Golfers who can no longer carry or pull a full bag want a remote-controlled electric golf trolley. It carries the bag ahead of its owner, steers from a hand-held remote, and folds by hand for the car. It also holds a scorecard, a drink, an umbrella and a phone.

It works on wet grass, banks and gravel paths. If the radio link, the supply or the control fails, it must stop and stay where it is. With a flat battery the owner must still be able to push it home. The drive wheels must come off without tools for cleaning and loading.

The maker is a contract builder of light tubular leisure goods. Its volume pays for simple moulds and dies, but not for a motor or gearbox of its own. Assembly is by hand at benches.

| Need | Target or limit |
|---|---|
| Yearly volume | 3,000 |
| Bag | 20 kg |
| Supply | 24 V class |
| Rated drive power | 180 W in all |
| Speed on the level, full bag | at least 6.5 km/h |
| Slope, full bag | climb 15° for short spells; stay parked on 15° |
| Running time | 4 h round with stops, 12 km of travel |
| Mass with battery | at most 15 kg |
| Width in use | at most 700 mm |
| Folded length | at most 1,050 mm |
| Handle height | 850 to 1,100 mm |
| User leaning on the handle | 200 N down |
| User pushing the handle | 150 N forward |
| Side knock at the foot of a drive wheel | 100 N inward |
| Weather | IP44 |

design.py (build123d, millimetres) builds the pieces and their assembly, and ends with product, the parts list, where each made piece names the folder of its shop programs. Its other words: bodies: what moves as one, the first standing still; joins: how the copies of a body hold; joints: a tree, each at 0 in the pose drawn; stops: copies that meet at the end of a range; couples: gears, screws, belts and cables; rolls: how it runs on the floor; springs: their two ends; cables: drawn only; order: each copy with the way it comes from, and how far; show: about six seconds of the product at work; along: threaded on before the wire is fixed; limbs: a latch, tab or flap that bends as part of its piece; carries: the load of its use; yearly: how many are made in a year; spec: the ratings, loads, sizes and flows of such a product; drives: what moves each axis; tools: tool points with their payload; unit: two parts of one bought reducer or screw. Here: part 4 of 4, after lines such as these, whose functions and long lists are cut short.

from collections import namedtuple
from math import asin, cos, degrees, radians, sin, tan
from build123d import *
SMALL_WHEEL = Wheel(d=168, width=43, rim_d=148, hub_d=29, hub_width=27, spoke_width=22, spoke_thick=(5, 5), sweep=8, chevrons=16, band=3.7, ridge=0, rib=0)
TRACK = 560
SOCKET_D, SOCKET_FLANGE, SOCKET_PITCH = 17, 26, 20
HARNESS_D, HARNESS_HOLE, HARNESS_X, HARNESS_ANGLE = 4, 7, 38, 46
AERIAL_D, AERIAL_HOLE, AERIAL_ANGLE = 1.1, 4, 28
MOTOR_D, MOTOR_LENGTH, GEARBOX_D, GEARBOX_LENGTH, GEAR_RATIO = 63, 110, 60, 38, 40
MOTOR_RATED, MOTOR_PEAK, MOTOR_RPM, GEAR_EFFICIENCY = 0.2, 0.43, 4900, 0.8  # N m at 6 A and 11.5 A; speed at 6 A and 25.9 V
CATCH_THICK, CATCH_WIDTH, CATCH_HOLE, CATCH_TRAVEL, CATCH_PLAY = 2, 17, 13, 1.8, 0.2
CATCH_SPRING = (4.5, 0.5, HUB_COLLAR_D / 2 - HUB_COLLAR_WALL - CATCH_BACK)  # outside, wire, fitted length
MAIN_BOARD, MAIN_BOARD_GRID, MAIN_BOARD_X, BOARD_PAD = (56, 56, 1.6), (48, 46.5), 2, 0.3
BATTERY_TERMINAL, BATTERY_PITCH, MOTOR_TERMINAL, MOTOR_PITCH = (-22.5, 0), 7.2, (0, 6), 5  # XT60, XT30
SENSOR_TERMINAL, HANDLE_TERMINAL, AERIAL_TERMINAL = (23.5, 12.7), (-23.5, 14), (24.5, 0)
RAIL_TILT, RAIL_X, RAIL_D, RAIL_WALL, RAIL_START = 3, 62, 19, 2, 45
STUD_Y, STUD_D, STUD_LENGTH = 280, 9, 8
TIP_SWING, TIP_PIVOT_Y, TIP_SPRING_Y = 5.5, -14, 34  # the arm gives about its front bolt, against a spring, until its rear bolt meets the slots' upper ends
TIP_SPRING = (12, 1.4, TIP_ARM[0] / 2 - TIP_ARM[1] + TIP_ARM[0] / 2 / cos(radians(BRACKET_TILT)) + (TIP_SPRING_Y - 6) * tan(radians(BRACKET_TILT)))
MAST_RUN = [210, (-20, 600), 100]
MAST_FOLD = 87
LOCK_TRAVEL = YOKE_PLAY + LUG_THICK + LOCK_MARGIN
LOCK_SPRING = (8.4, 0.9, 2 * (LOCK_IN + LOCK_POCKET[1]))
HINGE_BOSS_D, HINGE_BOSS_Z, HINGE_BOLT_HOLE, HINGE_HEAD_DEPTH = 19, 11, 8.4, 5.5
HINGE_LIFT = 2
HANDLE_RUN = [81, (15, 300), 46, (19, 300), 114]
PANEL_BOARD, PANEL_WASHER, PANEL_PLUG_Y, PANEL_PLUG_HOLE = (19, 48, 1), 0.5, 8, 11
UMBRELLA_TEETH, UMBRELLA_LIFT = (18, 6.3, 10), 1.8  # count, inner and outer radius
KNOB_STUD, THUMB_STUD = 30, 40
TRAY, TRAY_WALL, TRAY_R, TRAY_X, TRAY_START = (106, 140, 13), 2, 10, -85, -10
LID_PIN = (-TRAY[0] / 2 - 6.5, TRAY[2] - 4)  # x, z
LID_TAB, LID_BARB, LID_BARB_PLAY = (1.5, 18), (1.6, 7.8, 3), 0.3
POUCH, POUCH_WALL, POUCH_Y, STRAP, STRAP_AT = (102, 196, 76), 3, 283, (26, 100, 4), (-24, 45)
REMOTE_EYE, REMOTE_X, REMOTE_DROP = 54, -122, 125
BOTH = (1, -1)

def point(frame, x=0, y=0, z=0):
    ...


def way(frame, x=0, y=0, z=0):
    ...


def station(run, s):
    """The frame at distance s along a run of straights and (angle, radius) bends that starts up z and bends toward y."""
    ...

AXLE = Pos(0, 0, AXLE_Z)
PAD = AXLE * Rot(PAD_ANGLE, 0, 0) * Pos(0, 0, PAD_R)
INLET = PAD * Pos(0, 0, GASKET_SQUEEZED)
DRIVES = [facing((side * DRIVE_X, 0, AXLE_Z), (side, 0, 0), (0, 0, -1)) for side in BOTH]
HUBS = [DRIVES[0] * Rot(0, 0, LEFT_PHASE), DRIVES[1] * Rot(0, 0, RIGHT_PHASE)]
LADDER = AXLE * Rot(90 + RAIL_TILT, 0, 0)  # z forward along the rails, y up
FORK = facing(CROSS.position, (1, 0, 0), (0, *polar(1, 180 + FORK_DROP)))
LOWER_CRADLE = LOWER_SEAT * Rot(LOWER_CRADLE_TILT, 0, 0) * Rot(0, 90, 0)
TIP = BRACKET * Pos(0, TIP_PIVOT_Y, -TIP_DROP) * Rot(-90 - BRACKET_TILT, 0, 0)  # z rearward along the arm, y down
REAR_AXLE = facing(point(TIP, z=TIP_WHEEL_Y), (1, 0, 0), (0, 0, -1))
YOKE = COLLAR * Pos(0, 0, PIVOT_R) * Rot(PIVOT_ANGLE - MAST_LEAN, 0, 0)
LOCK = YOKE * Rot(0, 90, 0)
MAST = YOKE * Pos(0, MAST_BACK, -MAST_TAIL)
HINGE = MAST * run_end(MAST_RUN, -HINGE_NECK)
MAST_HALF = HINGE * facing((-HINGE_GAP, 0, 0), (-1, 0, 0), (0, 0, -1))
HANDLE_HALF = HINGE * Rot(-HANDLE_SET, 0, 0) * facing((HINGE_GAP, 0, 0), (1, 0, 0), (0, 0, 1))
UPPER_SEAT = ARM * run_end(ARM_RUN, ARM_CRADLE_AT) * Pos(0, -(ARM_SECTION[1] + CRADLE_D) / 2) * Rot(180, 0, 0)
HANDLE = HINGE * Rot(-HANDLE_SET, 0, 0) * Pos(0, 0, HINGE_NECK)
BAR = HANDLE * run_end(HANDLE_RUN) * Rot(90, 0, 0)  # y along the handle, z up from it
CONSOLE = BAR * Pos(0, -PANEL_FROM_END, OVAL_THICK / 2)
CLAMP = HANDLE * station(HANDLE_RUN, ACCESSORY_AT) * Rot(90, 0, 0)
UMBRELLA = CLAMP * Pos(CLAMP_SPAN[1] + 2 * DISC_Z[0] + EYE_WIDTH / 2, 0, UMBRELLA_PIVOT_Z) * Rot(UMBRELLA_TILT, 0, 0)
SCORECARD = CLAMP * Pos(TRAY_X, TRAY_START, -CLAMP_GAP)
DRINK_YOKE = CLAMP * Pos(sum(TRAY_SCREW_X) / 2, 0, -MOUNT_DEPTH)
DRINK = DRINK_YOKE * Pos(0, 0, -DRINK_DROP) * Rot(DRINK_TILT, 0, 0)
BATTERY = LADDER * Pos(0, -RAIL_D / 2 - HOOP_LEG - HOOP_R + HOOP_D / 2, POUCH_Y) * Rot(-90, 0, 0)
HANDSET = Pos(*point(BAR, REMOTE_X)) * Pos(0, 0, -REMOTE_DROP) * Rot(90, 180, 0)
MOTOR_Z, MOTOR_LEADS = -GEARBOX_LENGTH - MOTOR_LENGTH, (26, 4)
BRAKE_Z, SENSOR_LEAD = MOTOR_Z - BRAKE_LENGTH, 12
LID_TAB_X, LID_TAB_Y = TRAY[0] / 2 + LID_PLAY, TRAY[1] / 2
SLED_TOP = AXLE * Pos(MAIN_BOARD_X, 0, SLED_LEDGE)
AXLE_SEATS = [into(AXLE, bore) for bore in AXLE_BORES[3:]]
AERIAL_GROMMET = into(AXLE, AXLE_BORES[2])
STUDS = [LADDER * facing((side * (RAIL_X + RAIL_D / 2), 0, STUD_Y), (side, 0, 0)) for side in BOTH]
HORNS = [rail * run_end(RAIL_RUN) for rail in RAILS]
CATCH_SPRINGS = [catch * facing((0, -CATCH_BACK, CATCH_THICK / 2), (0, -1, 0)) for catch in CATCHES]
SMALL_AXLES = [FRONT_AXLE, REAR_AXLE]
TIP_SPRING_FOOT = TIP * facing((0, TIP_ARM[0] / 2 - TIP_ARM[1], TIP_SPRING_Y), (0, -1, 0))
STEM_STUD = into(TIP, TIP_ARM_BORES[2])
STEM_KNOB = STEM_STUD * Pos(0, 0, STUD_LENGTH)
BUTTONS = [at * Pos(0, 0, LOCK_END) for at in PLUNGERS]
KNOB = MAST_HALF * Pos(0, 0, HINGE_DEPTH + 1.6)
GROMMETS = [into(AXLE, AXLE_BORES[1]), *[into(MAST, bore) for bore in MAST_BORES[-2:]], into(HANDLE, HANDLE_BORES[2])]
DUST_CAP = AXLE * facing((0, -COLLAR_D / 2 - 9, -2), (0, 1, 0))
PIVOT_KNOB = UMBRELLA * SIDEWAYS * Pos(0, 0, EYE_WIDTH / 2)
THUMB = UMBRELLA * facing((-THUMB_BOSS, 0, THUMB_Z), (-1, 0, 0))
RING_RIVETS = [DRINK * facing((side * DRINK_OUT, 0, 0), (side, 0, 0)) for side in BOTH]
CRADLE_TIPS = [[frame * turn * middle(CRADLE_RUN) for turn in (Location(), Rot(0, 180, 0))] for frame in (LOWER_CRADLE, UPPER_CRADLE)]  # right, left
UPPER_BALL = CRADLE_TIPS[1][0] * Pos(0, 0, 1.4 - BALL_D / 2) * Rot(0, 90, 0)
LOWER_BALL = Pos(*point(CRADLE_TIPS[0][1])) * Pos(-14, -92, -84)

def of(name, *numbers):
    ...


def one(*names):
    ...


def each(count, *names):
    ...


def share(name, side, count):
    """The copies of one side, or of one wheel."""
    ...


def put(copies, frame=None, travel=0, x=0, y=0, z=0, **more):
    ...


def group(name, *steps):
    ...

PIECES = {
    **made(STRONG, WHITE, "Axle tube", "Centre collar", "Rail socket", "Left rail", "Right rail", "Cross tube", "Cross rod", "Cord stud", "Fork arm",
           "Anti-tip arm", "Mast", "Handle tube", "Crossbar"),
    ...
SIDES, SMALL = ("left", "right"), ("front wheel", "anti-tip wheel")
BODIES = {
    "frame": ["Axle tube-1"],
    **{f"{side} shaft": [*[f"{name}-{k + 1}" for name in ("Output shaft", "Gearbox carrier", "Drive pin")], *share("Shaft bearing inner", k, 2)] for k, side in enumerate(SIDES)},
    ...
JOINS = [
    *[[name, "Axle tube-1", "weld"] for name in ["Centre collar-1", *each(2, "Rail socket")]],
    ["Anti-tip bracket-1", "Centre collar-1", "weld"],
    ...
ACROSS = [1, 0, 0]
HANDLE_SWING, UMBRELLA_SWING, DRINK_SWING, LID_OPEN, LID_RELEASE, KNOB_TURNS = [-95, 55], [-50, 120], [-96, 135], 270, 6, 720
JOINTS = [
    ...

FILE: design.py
    *[{"name": name, "type": "hinge", "on": on, "moves": name, "at": point(at), "axis": ACROSS} for name, on, at in zip(SMALL, ("frame", "anti-tip stem"), SMALL_AXLES)],
    # Both buttons are pinched to free the mast; it locks by itself upright and folded, and nowhere between.
    {"name": "mast fold", "type": "hinge", "on": "frame", "moves": "mast", "at": point(YOKE), "axis": ACROSS, "range": [0, MAST_FOLD],
     "after": {f"{side} lock": LOCK_TRAVEL for side in SIDES}, "holds_by": one("Lock pin", "Centre collar")},
    *[{"name": f"{side} lock", "type": "slide", "on": "mast", "moves": f"{side} lock", "at": point(at), "axis": way(at, z=-1), "range": [0, LOCK_TRAVEL]}
      for side, at in zip(SIDES, BUTTONS)],
    {"name": "drink ring", "type": "hinge", "on": "handle", "moves": "drink ring", "at": point(DRINK), "axis": ACROSS, "range": DRINK_SWING, "holds_by": "hand"},
    {"name": "handle", "type": "turn-slide", "on": "mast", "moves": "handle", "at": point(HINGE), "axis": ACROSS, "range": {"slide": [0, HINGE_LIFT], "turn": HANDLE_SWING},
     "after": {"hinge knob": KNOB_TURNS, "handle.slide": HINGE_LIFT}, "holds_by": each(2, "Toothed disc")},
    {"name": "hinge knob", "type": "screw", "on": "handle", "moves": "knob", "at": point(KNOB), "axis": [-1, 0, 0], "pitch": 1.25, "range": [0, 14 * 360], "comes_out": True},
    {"name": "umbrella", "type": "turn-slide", "on": "handle", "moves": "umbrella", "at": point(UMBRELLA), "axis": ACROSS,
     "range": {"slide": [0, UMBRELLA_LIFT], "turn": UMBRELLA_SWING}, "after": {"pivot knob": KNOB_TURNS, "umbrella.slide": UMBRELLA_LIFT},
     "holds_by": one("Umbrella tube", "Accessory clamp")},
    {"name": "pivot knob", "type": "screw", "on": "handle", "moves": "pivot knob", "at": point(PIVOT_KNOB), "axis": ACROSS, "pitch": 1, "range": [0, 6 * 360], "comes_out": True},
    {"name": "thumb screw", "type": "screw", "on": "umbrella", "moves": "thumb screw", "at": point(THUMB), "axis": way(THUMB, z=1), "pitch": 1,
     "range": [-3 * 360, (THUMB_STUD - 2) * 360], "comes_out": True},
    {"name": "lid", "type": "hinge", "on": "handle", "moves": "lid", "at": point(SCORECARD, LID_PIN[0], TRAY[1] / 2, LID_PIN[1]), "axis": way(SCORECARD, y=-1),
     "range": [0, LID_OPEN], "after": {"lid catch": LID_RELEASE}, "holds_by": one("Scorecard lid", "Scorecard tray")},
    # what hangs on a cord swings about the cord's end
    *[{"name": name, "type": "ball", "on": on, "moves": name, "at": at, "axis": [0, 0, 1], "slack": True}
      for name, on, at in (("remote", "handle", point(HANDSET, 0, REMOTE_EYE, -1.5)), ("dust cap", "frame", point(DUST_CAP, z=1)),
                           ("lower toggle", "frame", point(LOWER_BALL, z=10)), ("upper toggle", "mast", point(UPPER_BALL)))],
]


def axle_screw_steps(m):
    return [put([f"Axle seal-{m + 1}", f"Axle seal lip-{m + 1}"], AXLE_SEATS[m], 10, z=1), put(f"Axle screw-{m + 1}", AXLE_SEATS[m], 15, z=1)]


def drive_steps(k, *riders):
    side, n, at, hub = SIDES[k], k + 1, DRIVES[k], HUBS[k]
    rings = [[f"Shaft bearing inner-{m}", f"Shaft bearing outer-{m}"] for m in (2 * k + 1, 2 * k + 2)]
    return [
        group(f"{side} spindle", put(f"Output shaft-{n}"), put(rings[0], at, 35, z=-1), put(rings[1], at, 75, z=1)),
        group(f"{side} drive", put(f"Bearing housing-{n}"), put(f"O-ring-{n}", at, 20, z=-1), put(f"Shaft seal-{n}", at, 45, z=-1),
              put(f"@{side} spindle", at, 100, z=-1), put(f"Circlip-{n}", at, 25, z=-1),
              put([f"{name}-{n}" for name in ("Gearbox case", "Gearbox carrier", "Motor stator", "Motor rotor", "Motor brake")], at, 25, z=-1),
              *[put(pair, at, 15, z=1) for pair in map(list, zip(share("Gearbox seal", k, 4), share("Gearbox seal lip", k, 4)))],
              put(share("Gearbox screw", k, 4), at, 35, z=1), put(f"Drive pin-{n}", hub, 35, x=1), *riders),
        group(f"{side} catch", put(f"Wheel catch-{n}"), put(f"Catch spring-{n}", hub, 8, y=-1)),
        group(f"{side} collar", put(f"Hub collar-{n}"), put(f"@{side} catch", hub, 10, z=1)),
        group(f"{side} wheel", put(f"Drive wheel-{n}"), put(f"Drive tyre-{n}", hub, 70, z=1), put(f"Hub cap-{n}", hub, 15, z=1),
              put(f"@{side} collar", hub, 25, z=-1), put(share("Hub screw", k, 4), hub, 30, z=-1),
              put(f"@{side} drive", hub, 60, z=-1, aside={f"Wheel catch-{n}": [v * CATCH_TRAVEL for v in way(hub, y=-1)]})),
        put(f"@{side} wheel", at, 260, z=1),
        *axle_screw_steps(2 * k), *axle_screw_steps(2 * k + 1),
    ]


def small_wheel_steps(k, frame, **toward):
    at, (outer, between, other) = SMALL_AXLES[k], share("Wheel spacer", k, 3)
    rings = [[f"Wheel bearing outer-{m}", f"Wheel bearing inner-{m}"] for m in (2 * k + 1, 2 * k + 2)]
    return [
        group(SMALL[k], put(f"Small wheel-{k + 1}"), put(f"Small tyre-{k + 1}", at, 50, z=1),
              put(rings[0], at, 20, z=1), put(between, at, 30, z=-1), put(rings[1], at, 20, z=-1),
              put(outer, at, 20, z=1), put(other, at, 20, z=-1)),
        put(f"@{SMALL[k]}", frame, 120, **toward),
        put(f"Wheel bolt-{k + 1}", at, 80, z=1), put(f"Wheel nut-{k + 1}", at, 15, z=-1),
    ]


def sleeve_steps(k, name):
    return [put(sleeve, along=f"{name}-1") for sleeve in share("Cradle sleeve", k, 2)]


ORDER = [
    put("Axle tube-1"), put("Centre collar-1", AXLE, 250, x=1), put(each(2, "Rail socket"), LADDER, 20, z=1), put("Anti-tip bracket-1", AXLE, 20, z=-1),
    put("Socket gasket-1", PAD, 10, z=1), put("Battery socket-1", PAD, 25, z=1), put(each(4, "Socket screw"), PAD, 15, z=1), put("Dust cap-1", AXLE, 20, y=-1),
    put(one("Grommet", "Aerial grommet"), GROMMETS[0], 10, z=1),
    group("ladder", put("Cross tube-1"), put("Fork arm-1", AXLE, 40, x=1), put("Fork arm-2", AXLE, 40, x=-1), put("Fork brace-1", FORK, 30, y=1),
          put("Left rail-1", AXLE, 20, x=1), put("Right rail-1", AXLE, 20, x=-1), put([*each(2, "Battery hoop"), "Battery bow-1"], LADDER, 20, y=-1),
          *[put(f"Cord stud-{k + 1}", at, 15, z=1) for k, at in enumerate(STUDS)], put("Cross rod-1", LADDER, 30, y=1),
          *[put(f"{name}-{k + 1}", at, 35, z=1) for k, at in enumerate(STUDS) for name in ("Cross rod screw", "Stud washer", "Stud screw")],
          *[put(f"Horn ball-{k + 1}", at, 25, z=1) for k, at in enumerate(HORNS)]),
    put("@ladder", LADDER, 100, z=1), put(each(4, "Rail screw"), LADDER, 35, y=1), put(each(4, "Rail nut"), LADDER, 15, y=-1),
    *small_wheel_steps(0, FORK, x=1),
    group("lower cradle", put("Lower cradle-1"), put(each(2, "Cradle post"), LADDER, 20, y=-1), *sleeve_steps(0, "Lower cradle")),
    put("@lower cradle", LADDER, 30, y=1), put(each(2, "Post washer"), LADDER, 10, y=-1), put(each(2, "Post screw"), LADDER, 20, y=-1),
    group("anti-tip", put("Anti-tip arm-1"), put("Cord stud-3", STEM_STUD, 15, z=1), put("Arm plug-1", TIP, 20, z=-1), put("Anti-tip spring-1", AXLE, 30, z=1)),
    put("@anti-tip", AXLE, 50, z=-1), put(each(2, "Arm bolt"), AXLE, 40, x=1), put(each(2, "Arm nut"), AXLE, 15, x=-1),
    group("anti-tip stem", put("Anti-tip stem-1"), put("Anti-tip fork-1", TIP, 20, z=1), *small_wheel_steps(1, TIP, z=1)),
    put("@anti-tip stem", TIP, 90, z=1), put("Stem knob-1", STEM_KNOB, 25, z=1),
    group("upper cradle", put("Upper cradle-1"), *sleeve_steps(1, "Upper cradle")),
    group("mast", put("Mast-1"), put("Mast filler-1", MAST, 90, z=-1), put("Mast plug-1", MAST, 20, z=-1), put("Stop screw-1", MAST, 25, y=-1),
          put("Foot yoke-1", MAST, 20, y=-1), put(each(2, "Yoke screw"), MAST, 35, y=1),
          put("Mast hinge-1", HINGE, 70, z=1), put(each(2, "Tube rivet"), HINGE, 30, y=1), put("Toothed disc-1", AXLE, 30, x=1),
          put("Cradle arm-1", HINGE, 20, y=-1), put(each(2, "Cradle arm screw"), HINGE, 40, y=1),
          put("@upper cradle", UPPER_SEAT, 30, y=1), put(each(2, "Cradle screw"), UPPER_SEAT, 30, y=-1),
          put(of("Grommet", 2, 3), AXLE, 10, x=1), put("Mast wrap-1", in_place="wound")),
    put("@mast", MAST, 60, z=1), put("Lock pin-2", AXLE, 40, x=-1), put("Lock bush-2", AXLE, 25, x=-1), put("Lock spring-1", AXLE, 70, x=1),
    put("Lock pin-1", AXLE, 40, x=1), put("Lock bush-1", AXLE, 25, x=1),
    *[put(f"{name}-{k + 1}", at, 25, z=1) for k, at in enumerate(BUTTONS) for name in ("Lock button", "Button screw")],
    group("phone clamp", put(one("Phone clamp", "Phone screw"))),
    group("panel", put("Control panel-1"), put("Panel keys-1", CONSOLE, 15, z=-1), put("Panel board-1", CONSOLE, 15, z=-1)),
    group("handle", put("Handle tube-1"), put("Crossbar-1", BAR, 20, y=1), put("Handle hinge-1", HANDLE, 70, z=-1), put(of("Tube rivet", 3, 4), HANDLE, 30, y=1),
          put("Toothed disc-2", AXLE, 30, x=-1), put("Hinge bolt-1", AXLE, 65, x=1), put("Grommet-4", AXLE, 10, x=1), put("End cap-1", BAR, 20, y=1),
          put([*each(2, "Board washer"), "Panel gasket-1"], CONSOLE, 10, z=1), put("@panel", CONSOLE, 15, z=1), put(each(2, "Panel screw"), CONSOLE, 15, z=1),
          put("@phone clamp", BAR, 130, x=1), put("Grip-1", BAR, 115, x=1), put("Grip-2", BAR, 115, x=-1)),
    put("Hinge spring-1", AXLE, 40, x=1), put("@handle", AXLE, 70, x=1), put("Knob washer-1", AXLE, 25, x=-1),
    group("knob", put("Hinge knob-1"), put("Knob insert-1", AXLE, 15, x=1)), put("@knob", AXLE, 25, x=-1),
    group("drink holder", put("Drink yoke-1"), put("Drink ring-1", DRINK_YOKE, 40, z=-1), *[put(f"Ring rivet-{k + 1}", at, 15, z=1) for k, at in enumerate(RING_RIVETS)]),
    group("scorecard box", put("Scorecard tray-1"), put("Accessory mount-1", CLAMP, 20, z=-1), put(each(2, "Clamp nut"), CLAMP, 12, z=-1), put("@drink holder", CLAMP, 20, z=-1),
          put(each(2, "Tray screw"), CLAMP, 30, z=1), put(each(2, "Tray nut"), CLAMP, 12, z=-1), put("Scorecard lid-1", CLAMP, 20, z=1),
          put("Lid rivet-1", CLAMP, 22, y=-1), put("Lid rivet-2", CLAMP, 22, y=1)),
    group("clamp", put("Accessory clamp-1"), put("Pivot nut-1", CLAMP, 30, z=-1)),
    put("@clamp", CLAMP, 30, z=1), put("@scorecard box", CLAMP, 40, z=-1), put(each(2, "Clamp screw"), CLAMP, 50, z=1),
    put("Drink net-1", in_place="tied"), put("Net base-1", DRINK, 20, z=-1),
    group("umbrella holder", put("Umbrella tube-1"), put("Thumb insert-1", THUMB, 15, z=1), put("Thumb screw-1", THUMB, 30, z=1)),
    put("@umbrella holder", AXLE, 60, x=1), put("Pivot knob-1", AXLE, 35, x=1),
    # The right drive goes in first. Its leads, the socket's, the harness and the aerial then hang out of the tube's left mouth,
    # where they are plugged onto the board before the left drive carries it in.
    *drive_steps(1),
    *drive_steps(0, put("Board sled-1", AXLE, 20, x=-1), put(each(2, "Sled screw"), AXLE, 15, x=-1), put(each(2, "Board pad"), AXLE, 30, z=1),
                 put("Main board-1", AXLE, 30, z=1), put(each(4, "Board screw"), AXLE, 30, z=1)),
    put(one("Battery pouch", "Strap buckle", "Cell block", "Protection board", "Fuse holder"), LADDER, 100, y=1), put("Battery plug-1", PAD, 20, z=1),
    put(each(2, "Cord ball"), AXLE, 30, z=1),
    group("remote", put("Remote front-1"), put("Remote keys-1", HANDSET, 15, z=-1), put("Remote board-1", HANDSET, 15, z=-1),
          put("Remote back-1", HANDSET, 25, z=-1), put(each(2, "Remote screw"), HANDSET, 25, z=-1)),
    put("@remote", HANDSET, 40, y=-1),
]


def via(body, frame, at, toward):
    return [body, point(frame, *at), way(frame, *toward)]


def cable(d, *through, finish="black rubber"):
    return {"d": d, "finish": finish, "through": list(through)}


def through_grommet(body, n, inward):
    return [via(body, GROMMETS[n], (0, 0, z), (0, 0, -inward)) for z in ((2, -4) if inward > 0 else (-4, 2))]


def along_tube(body, frame, run, stations):
    return [via(body, frame * station(run, s), (0, 0, 0), (0, 0, 1)) for s in stations]


def spare(r, start, end, turns):
    """A lead's spare length, set into a coil about the axle beside the right brake; it draws out with the board"""
    count = round(4 * turns)
    return [via("frame", AXLE * Pos(start + (end - start) * k / count, 0, 0) * Rot(90 * k, 0, 0), (0, 0, r), (0, -1, 0)) for k in range(count + 1)]


def on_board(at, toward, x=0, y=0):
    return via("frame", BOARD_TOP, (at[0] + x, at[1] + y, 0), toward)


def over_board(x, y, z, toward):
    return via("frame", AXLE, (x, y, z), (toward, 0, 0))


def motor_lead(k, pole):
    return via("frame", DRIVES[k], (-MOTOR_LEADS[0], pole * MOTOR_LEADS[1], MOTOR_Z - 1), DOWN)


def sensor_lead(k):
    return via("frame", DRIVES[k], (-SENSOR_LEAD, 0, BRAKE_Z), DOWN)


BOARD_TOP = SLED_TOP * Pos(0, 0, BOARD_PAD + MAIN_BOARD[2])
WORLD, UP, DOWN = Location(), (0, 0, 1), (0, 0, -1)
POLES = list(zip(BOTH, ("red plastic", "black plastic")))
LOWER_TIPS, UPPER_TIPS = [[Pos(*point(tip, z=3)) for tip in tips] for tips in CRADLE_TIPS]

# Supply rails
#   25.9 V (29.4 full), 15 A steady and 30 A peak: pack -> 25 A blade fuse under the pouch's zip -> plug and socket -> 2.5 mm2 leads -> XT60 J1 -> bridges and brakes.
#   4.7 V stand-by, 0.3 mA: R1 and D2 -> harness -> the panel's on/off latch. It is all that runs when the trolley is off.
#   5 V, 0.15 A of 0.6: step-down converter U3, for gate drivers U1, U2 and regulator U4.
#   3.3 V, 0.1 A of 0.25: U4, for controller U5, radio U6, both encoders and the panel's lamp.
#   3 V in the remote: two AAA cells.
# Loads and inputs
#   Left motor, 6 A rated and 11.5 A peak: U1 and bridge Q10 to Q21 -> XT30 J2 -> 1.5 mm2 leads. Right motor: U2, Q30 to Q41 -> J3. They drive and brake in both directions.
#   Each motor's own current: shunts R6, R7 -> U5, which holds it to 11.5 A and cuts out on a stall. Battery voltage: divider -> U5.
#   Each brake, 0.17 A behind the 0.5 A fuse F1, and each encoder: Q1, Q2 and U5 -> J6, J7 -> six-core leads. The encoders hold speed and line, downhill too.
#   Above 30 V (a full or tripped pack downhill) U5 stops feeding back: it shorts the windings and lets the brakes close.
#   Power/stop key: a latch on the panel holds RUN high through the five-core harness -> J4 -> enable of U3. A press, a pulled plug or a broken stand-by or RUN core
#   takes the 5 V and 3.3 V away, whatever the program does: the bridges open and the brakes close, with 14 N m a wheel against 8.9 on 20 degrees.
#   U5 sees a broken ground core on the key line, and stops.
#   Distance key and lamp of the panel: harness -> J4 -> U5.
#   Remote: 868 MHz -> aerial outside the tube -> coaxial lead -> J5 -> U6; the drives stop and the brakes close when the link drops.
CABLES = [
    cable(7, via("frame", BATTERY, (12, 60, POUCH[2] - 32), (0, 1, 0)), via("frame", BATTERY, (12, 102, POUCH[2] - 32), (0, 1, 0)),
          via("frame", WORLD, (2, -146, 172), (-0.2, 0.45, 1)), via("frame", WORLD, (-3, -93, 248), (0, 1, 0.25)), via("frame", INLET, (0, 0, 40), DOWN)),
    *[cable(3, via("frame", INLET, (3 * pole, 0, -19), DOWN), over_board(-16, -6, r, -1), *spare(r, -35, -27.5, 2), over_board(-23, pole * 5, 12, 1)[:2] + [[0.3, 0, -1]],
            on_board(BATTERY_TERMINAL, DOWN, y=pole * BATTERY_PITCH / 2), finish=colour) for (pole, colour), r in zip(POLES, (21.5, 18.3))],
    *[cable(2.4, motor_lead(0, pole), over_board(22, 6 + 2 * pole, 22, -1), on_board(MOTOR_TERMINAL, DOWN, pole * MOTOR_PITCH / 2), finish=colour) for pole, colour in POLES],
    cable(4, sensor_lead(0), on_board(SENSOR_TERMINAL, DOWN)),
    *[cable(2.4, motor_lead(1, pole), *spare(r, -46, -30, 2), over_board(-12, -8 + 2 * pole, 22, 1),
            on_board((MOTOR_TERMINAL[0], -MOTOR_TERMINAL[1]), DOWN, pole * MOTOR_PITCH / 2), finish=colour) for (pole, colour), r in zip(POLES, (24.4, 27))],
    cable(4, sensor_lead(1), *spare(14.5, -34.5, -28.5, 0.75), via("frame", AXLE, (-24, -8, 22), (0, -1, 0)), *spare(30.3, -28, -32, 1)[1:], over_board(0, -13, 22, 1),
          on_board((SENSOR_TERMINAL[0], -SENSOR_TERMINAL[1]), DOWN)),
    # The harness has its 6 mm plugs on; they pass the 7 mm holes before the split grommets go in.
    cable(HARNESS_D, on_board(HANDLE_TERMINAL, UP), *spare(10.3, -27, -35, 2), over_board(0, 0, 16, 1), *through_grommet("frame", 0, -1),
          via("frame", WORLD, (50, 6, 238), (0.1, 1, 0.2)), *through_grommet("mast", 1, 1),
          *along_tube("mast", MAST, MAST_RUN, (115, 210, 315, 418)), *through_grommet("mast", 2, -1),
          via("mast", HINGE, (52, 40, -80), (0, 0.6, 1)), via("handle", HANDLE, (50, 45, 35), (0, -0.5, 1)), *through_grommet("handle", 3, 1),
          *along_tube("handle", HANDLE, HANDLE_RUN, (100, 182, 280, 360)), via("handle", CONSOLE, (0, PANEL_PLUG_Y, PANEL_WASHER), UP)),
    # the aerial: screened inside the tube; outside, a quarter wave of its core is bare, and is tied along the harness
    cable(AERIAL_D, on_board(AERIAL_TERMINAL, UP), *spare(7, -28, -35, 4), over_board(0, 0, 12, 1),
          *[via("frame", AERIAL_GROMMET, (0, 0, z), UP) for z in (-5, 2)], via("frame", WORLD, (49, 6, 235), (0.2, 1, 0.3)), via("frame", WORLD, (48, 36, 240), (-0.2, 1, 0))),
    # elastic cords: over the battery, on the lower cradle and across the upper one
    *[cable(3, via("frame", LADDER, (RAIL_X + RAIL_D / 2 + 4, 5, STUD_Y + shift / 2), (-0.4, 1, 0)),
            via("frame", LADDER, (38, 27, STUD_Y + shift), (-1, 0.1, 0)), via("frame", LADDER, (-30, 32, STUD_Y + shift - 24), (-1, 0, 0)),
            via("frame", LADDER, (-RAIL_X - RAIL_D / 2 - 4, 5, STUD_Y + shift / 2), (-0.4, -1, 0))) for shift in (-4, 6)],
    cable(3, via("frame", LOWER_TIPS[0], (0, -6, 0), (0, -1, -0.4)), via("frame", LOWER_TIPS[0], (-12, -68, -60), (0, -0.5, -1)),
          via("frame", LOWER_TIPS[0], (-10, -84, -118), (0.4, 1, -0.3)), via("frame", LOWER_TIPS[0], (-3, -42, -62), (0, 0.5, 1)), via("frame", LOWER_TIPS[0], (0, -2, -6), (0, 0.6, 1))),
    *[cable(3, via("frame", LOWER_TIPS[1], (shift, -6, -2), (0, -1, -0.3)), via("frame", LOWER_BALL, (shift, 4, 45), (0, -0.2, -1)), via("lower toggle", LOWER_BALL, (0, 0, 10), DOWN))
      for shift in (0, 5)],
    *[cable(3, via("mast", UPPER_TIPS[1], (0, shift, 6), (-1, 0, 0)), via("mast", UPPER_TIPS[0], (0, shift, 6), (-1, 0, 0)), via("upper toggle", UPPER_BALL, (0, 0, 0), way(UPPER_BALL.inverse(), -1, 0, -1)))
      for shift in (-3, 3)],
    # the dust cap's tether and the remote's lanyard
    cable(2, via("frame", PAD, (0, -SOCKET_FLANGE / 2, 2), (0, -1, 0)), via("dust cap", DUST_CAP, (0, 0, 1), way(DUST_CAP.inverse(), z=-1))),
    cable(2, via("remote", HANDSET, (0, REMOTE_EYE, -1.5), (0, 0, 1)), via("handle", HANDSET, (0, REMOTE_DROP, 31), (0, 1, 0)),
          via("handle", HANDSET, (0, REMOTE_DROP + 19, 4), (0, 0, -1)), via("handle", HANDSET, (0, REMOTE_DROP, -18), (0, -1, 0)), via("remote", HANDSET, (0, REMOTE_EYE, -1.5), (0, 0, 1))),
]

WHEEL_RATED, WHEEL_PEAK = [round(torque * GEAR_RATIO * GEAR_EFFICIENCY, 1) for torque in (MOTOR_RATED, MOTOR_PEAK)]

product = {
    "name": "Remote-controlled electric golf trolley",
    "yearly": 3000,
    "pieces": PIECES,
    "bodies": BODIES,
    "joins": JOINS,
    "joints": JOINTS,
    "couples": [{"follows": f"{side} rotor", "drive": f"{side} wheel", "ratio": GEAR_RATIO, "between": [f"Motor rotor-{k + 1}", f"Gearbox carrier-{k + 1}"], "unit": True}
                for k, side in enumerate(SIDES)],
    # 6.4 N m rated and 13.8 peak at 7.3 km/h; 8 km/h on the level
    "drives": [{"joint": f"{side} wheel", "by": [f"Motor stator-{k + 1}", f"Motor rotor-{k + 1}"], "rated": WHEEL_RATED, "peak": WHEEL_PEAK,
                "speed": MOTOR_RPM * 6 / GEAR_RATIO, "brake": True} for k, side in enumerate(SIDES)],
    "rolls": {"along": [0, -1, 0], "wheels": [["left wheel", "Drive tyre-1"], ["right wheel", "Drive tyre-2"], ["front wheel", "Small tyre-1"]]},
    "limbs": [{"name": "lid catch", "of": "Scorecard lid-1", "box": [[LID_TAB_X - 3, LID_TAB_Y - LID_TAB[1] / 2 - 1, -5], [LID_TAB_X + 3, LID_TAB_Y + LID_TAB[1] / 2 + 1, TRAY[2] - 0.1]],
               "at": point(SCORECARD, LID_TAB_X + LID_TAB[0] / 2, LID_TAB_Y, TRAY[2]), "axis": way(SCORECARD, y=-1), "range": [0, LID_RELEASE]}],
    "stops": [{"joint": "mast fold", "at": 0, "between": one("Stop screw", "Centre collar")},
              *[{"joint": f"{side} lock", "at": at, "between": [f"{name}-{k + 1}", f"Lock bush-{k + 1}"]}
                for k, side in enumerate(SIDES) for at, name in ((0, "Lock pin"), (LOCK_TRAVEL, "Lock button"))],
              *[{"joint": "anti-tip arm", "at": at, "between": ["Arm bolt-2", "Anti-tip bracket-1"]} for at in (0, TIP_SWING)],
              {"joint": "lid", "at": 0, "between": one("Scorecard lid", "Scorecard tray")}],
    "springs": [
        *[{"copy": f"Catch spring-{k + 1}", "from": [f"{side} catch", point(at)], "to": [f"{side} wheel", point(at, z=CATCH_SPRING[2])]}
          for k, (side, at) in enumerate(zip(SIDES, CATCH_SPRINGS))],
        {"copy": "Lock spring-1", "from": ["right lock", point(LOCK, z=-LOCK_SPRING[2] / 2)], "to": ["left lock", point(LOCK, z=LOCK_SPRING[2] / 2)]},
        {"copy": "Anti-tip spring-1", "from": ["anti-tip arm", point(TIP_SPRING_FOOT)], "to": ["frame", point(TIP_SPRING_FOOT, z=TIP_SPRING[2])]},
        {"copy": "Hinge spring-1", "from": ["mast", point(MAST_HALF, z=HINGE_BOSS_Z)], "to": ["handle", point(HANDLE_HALF, z=HINGE_BOSS_Z)]}],
    "cables": CABLES,
    "order": ORDER,
    "tools": [{"on": "Lower cradle-1", "at": point(LOWER_CRADLE), "payload_kg": 20}],
    "carries": [{"on": ["Lower cradle-1"], "newtons": 150}, {"on": ["Upper cradle-1"], "newtons": 60}],
    "show": [{"move": {"roll": 1200}, "seconds": 2}, {"move": {"roll": 400}, "seconds": 1.4},
             {"move": {"hinge knob": KNOB_TURNS, "left lock": LOCK_TRAVEL, "right lock": LOCK_TRAVEL}, "seconds": 0.5}, {"move": {"handle.slide": HINGE_LIFT}, "seconds": 0.2},
             {"move": {"handle.turn": -80}, "seconds": 1}, {"move": {"mast fold": MAST_FOLD}, "seconds": 1.2}, {"move": {"left lock": 0, "right lock": 0}, "seconds": 0.3}],
    "spec": {"grams": 13600, "size": [625, None, 1045], "volts": 25.9, "watts": 180, "ip": 44, "run_hours": 4,
             # leaning on the handle, pushing it, the anti-tip wheel grounded, a side knock on a tyre, and the drives' peak
             "loads": [{"on": "Crossbar-1", "newtons": 200, "way": [0, 0, -1], "at": point(BAR)}, {"on": "Crossbar-1", "newtons": 150, "way": [0, -1, 0], "at": point(BAR)},
                       {"on": "Small tyre-2", "newtons": 300, "way": [0, 0, 1], "at": point(REAR_AXLE, SMALL_WHEEL.d / 2)},
                       {"on": "Drive tyre-1", "newtons": 100, "way": [-1, 0, 0], "at": [TRACK / 2, 0, 0]},
                       *[{"joint": f"{side} wheel", "newton_metres": WHEEL_PEAK} for side in SIDES]]},
}
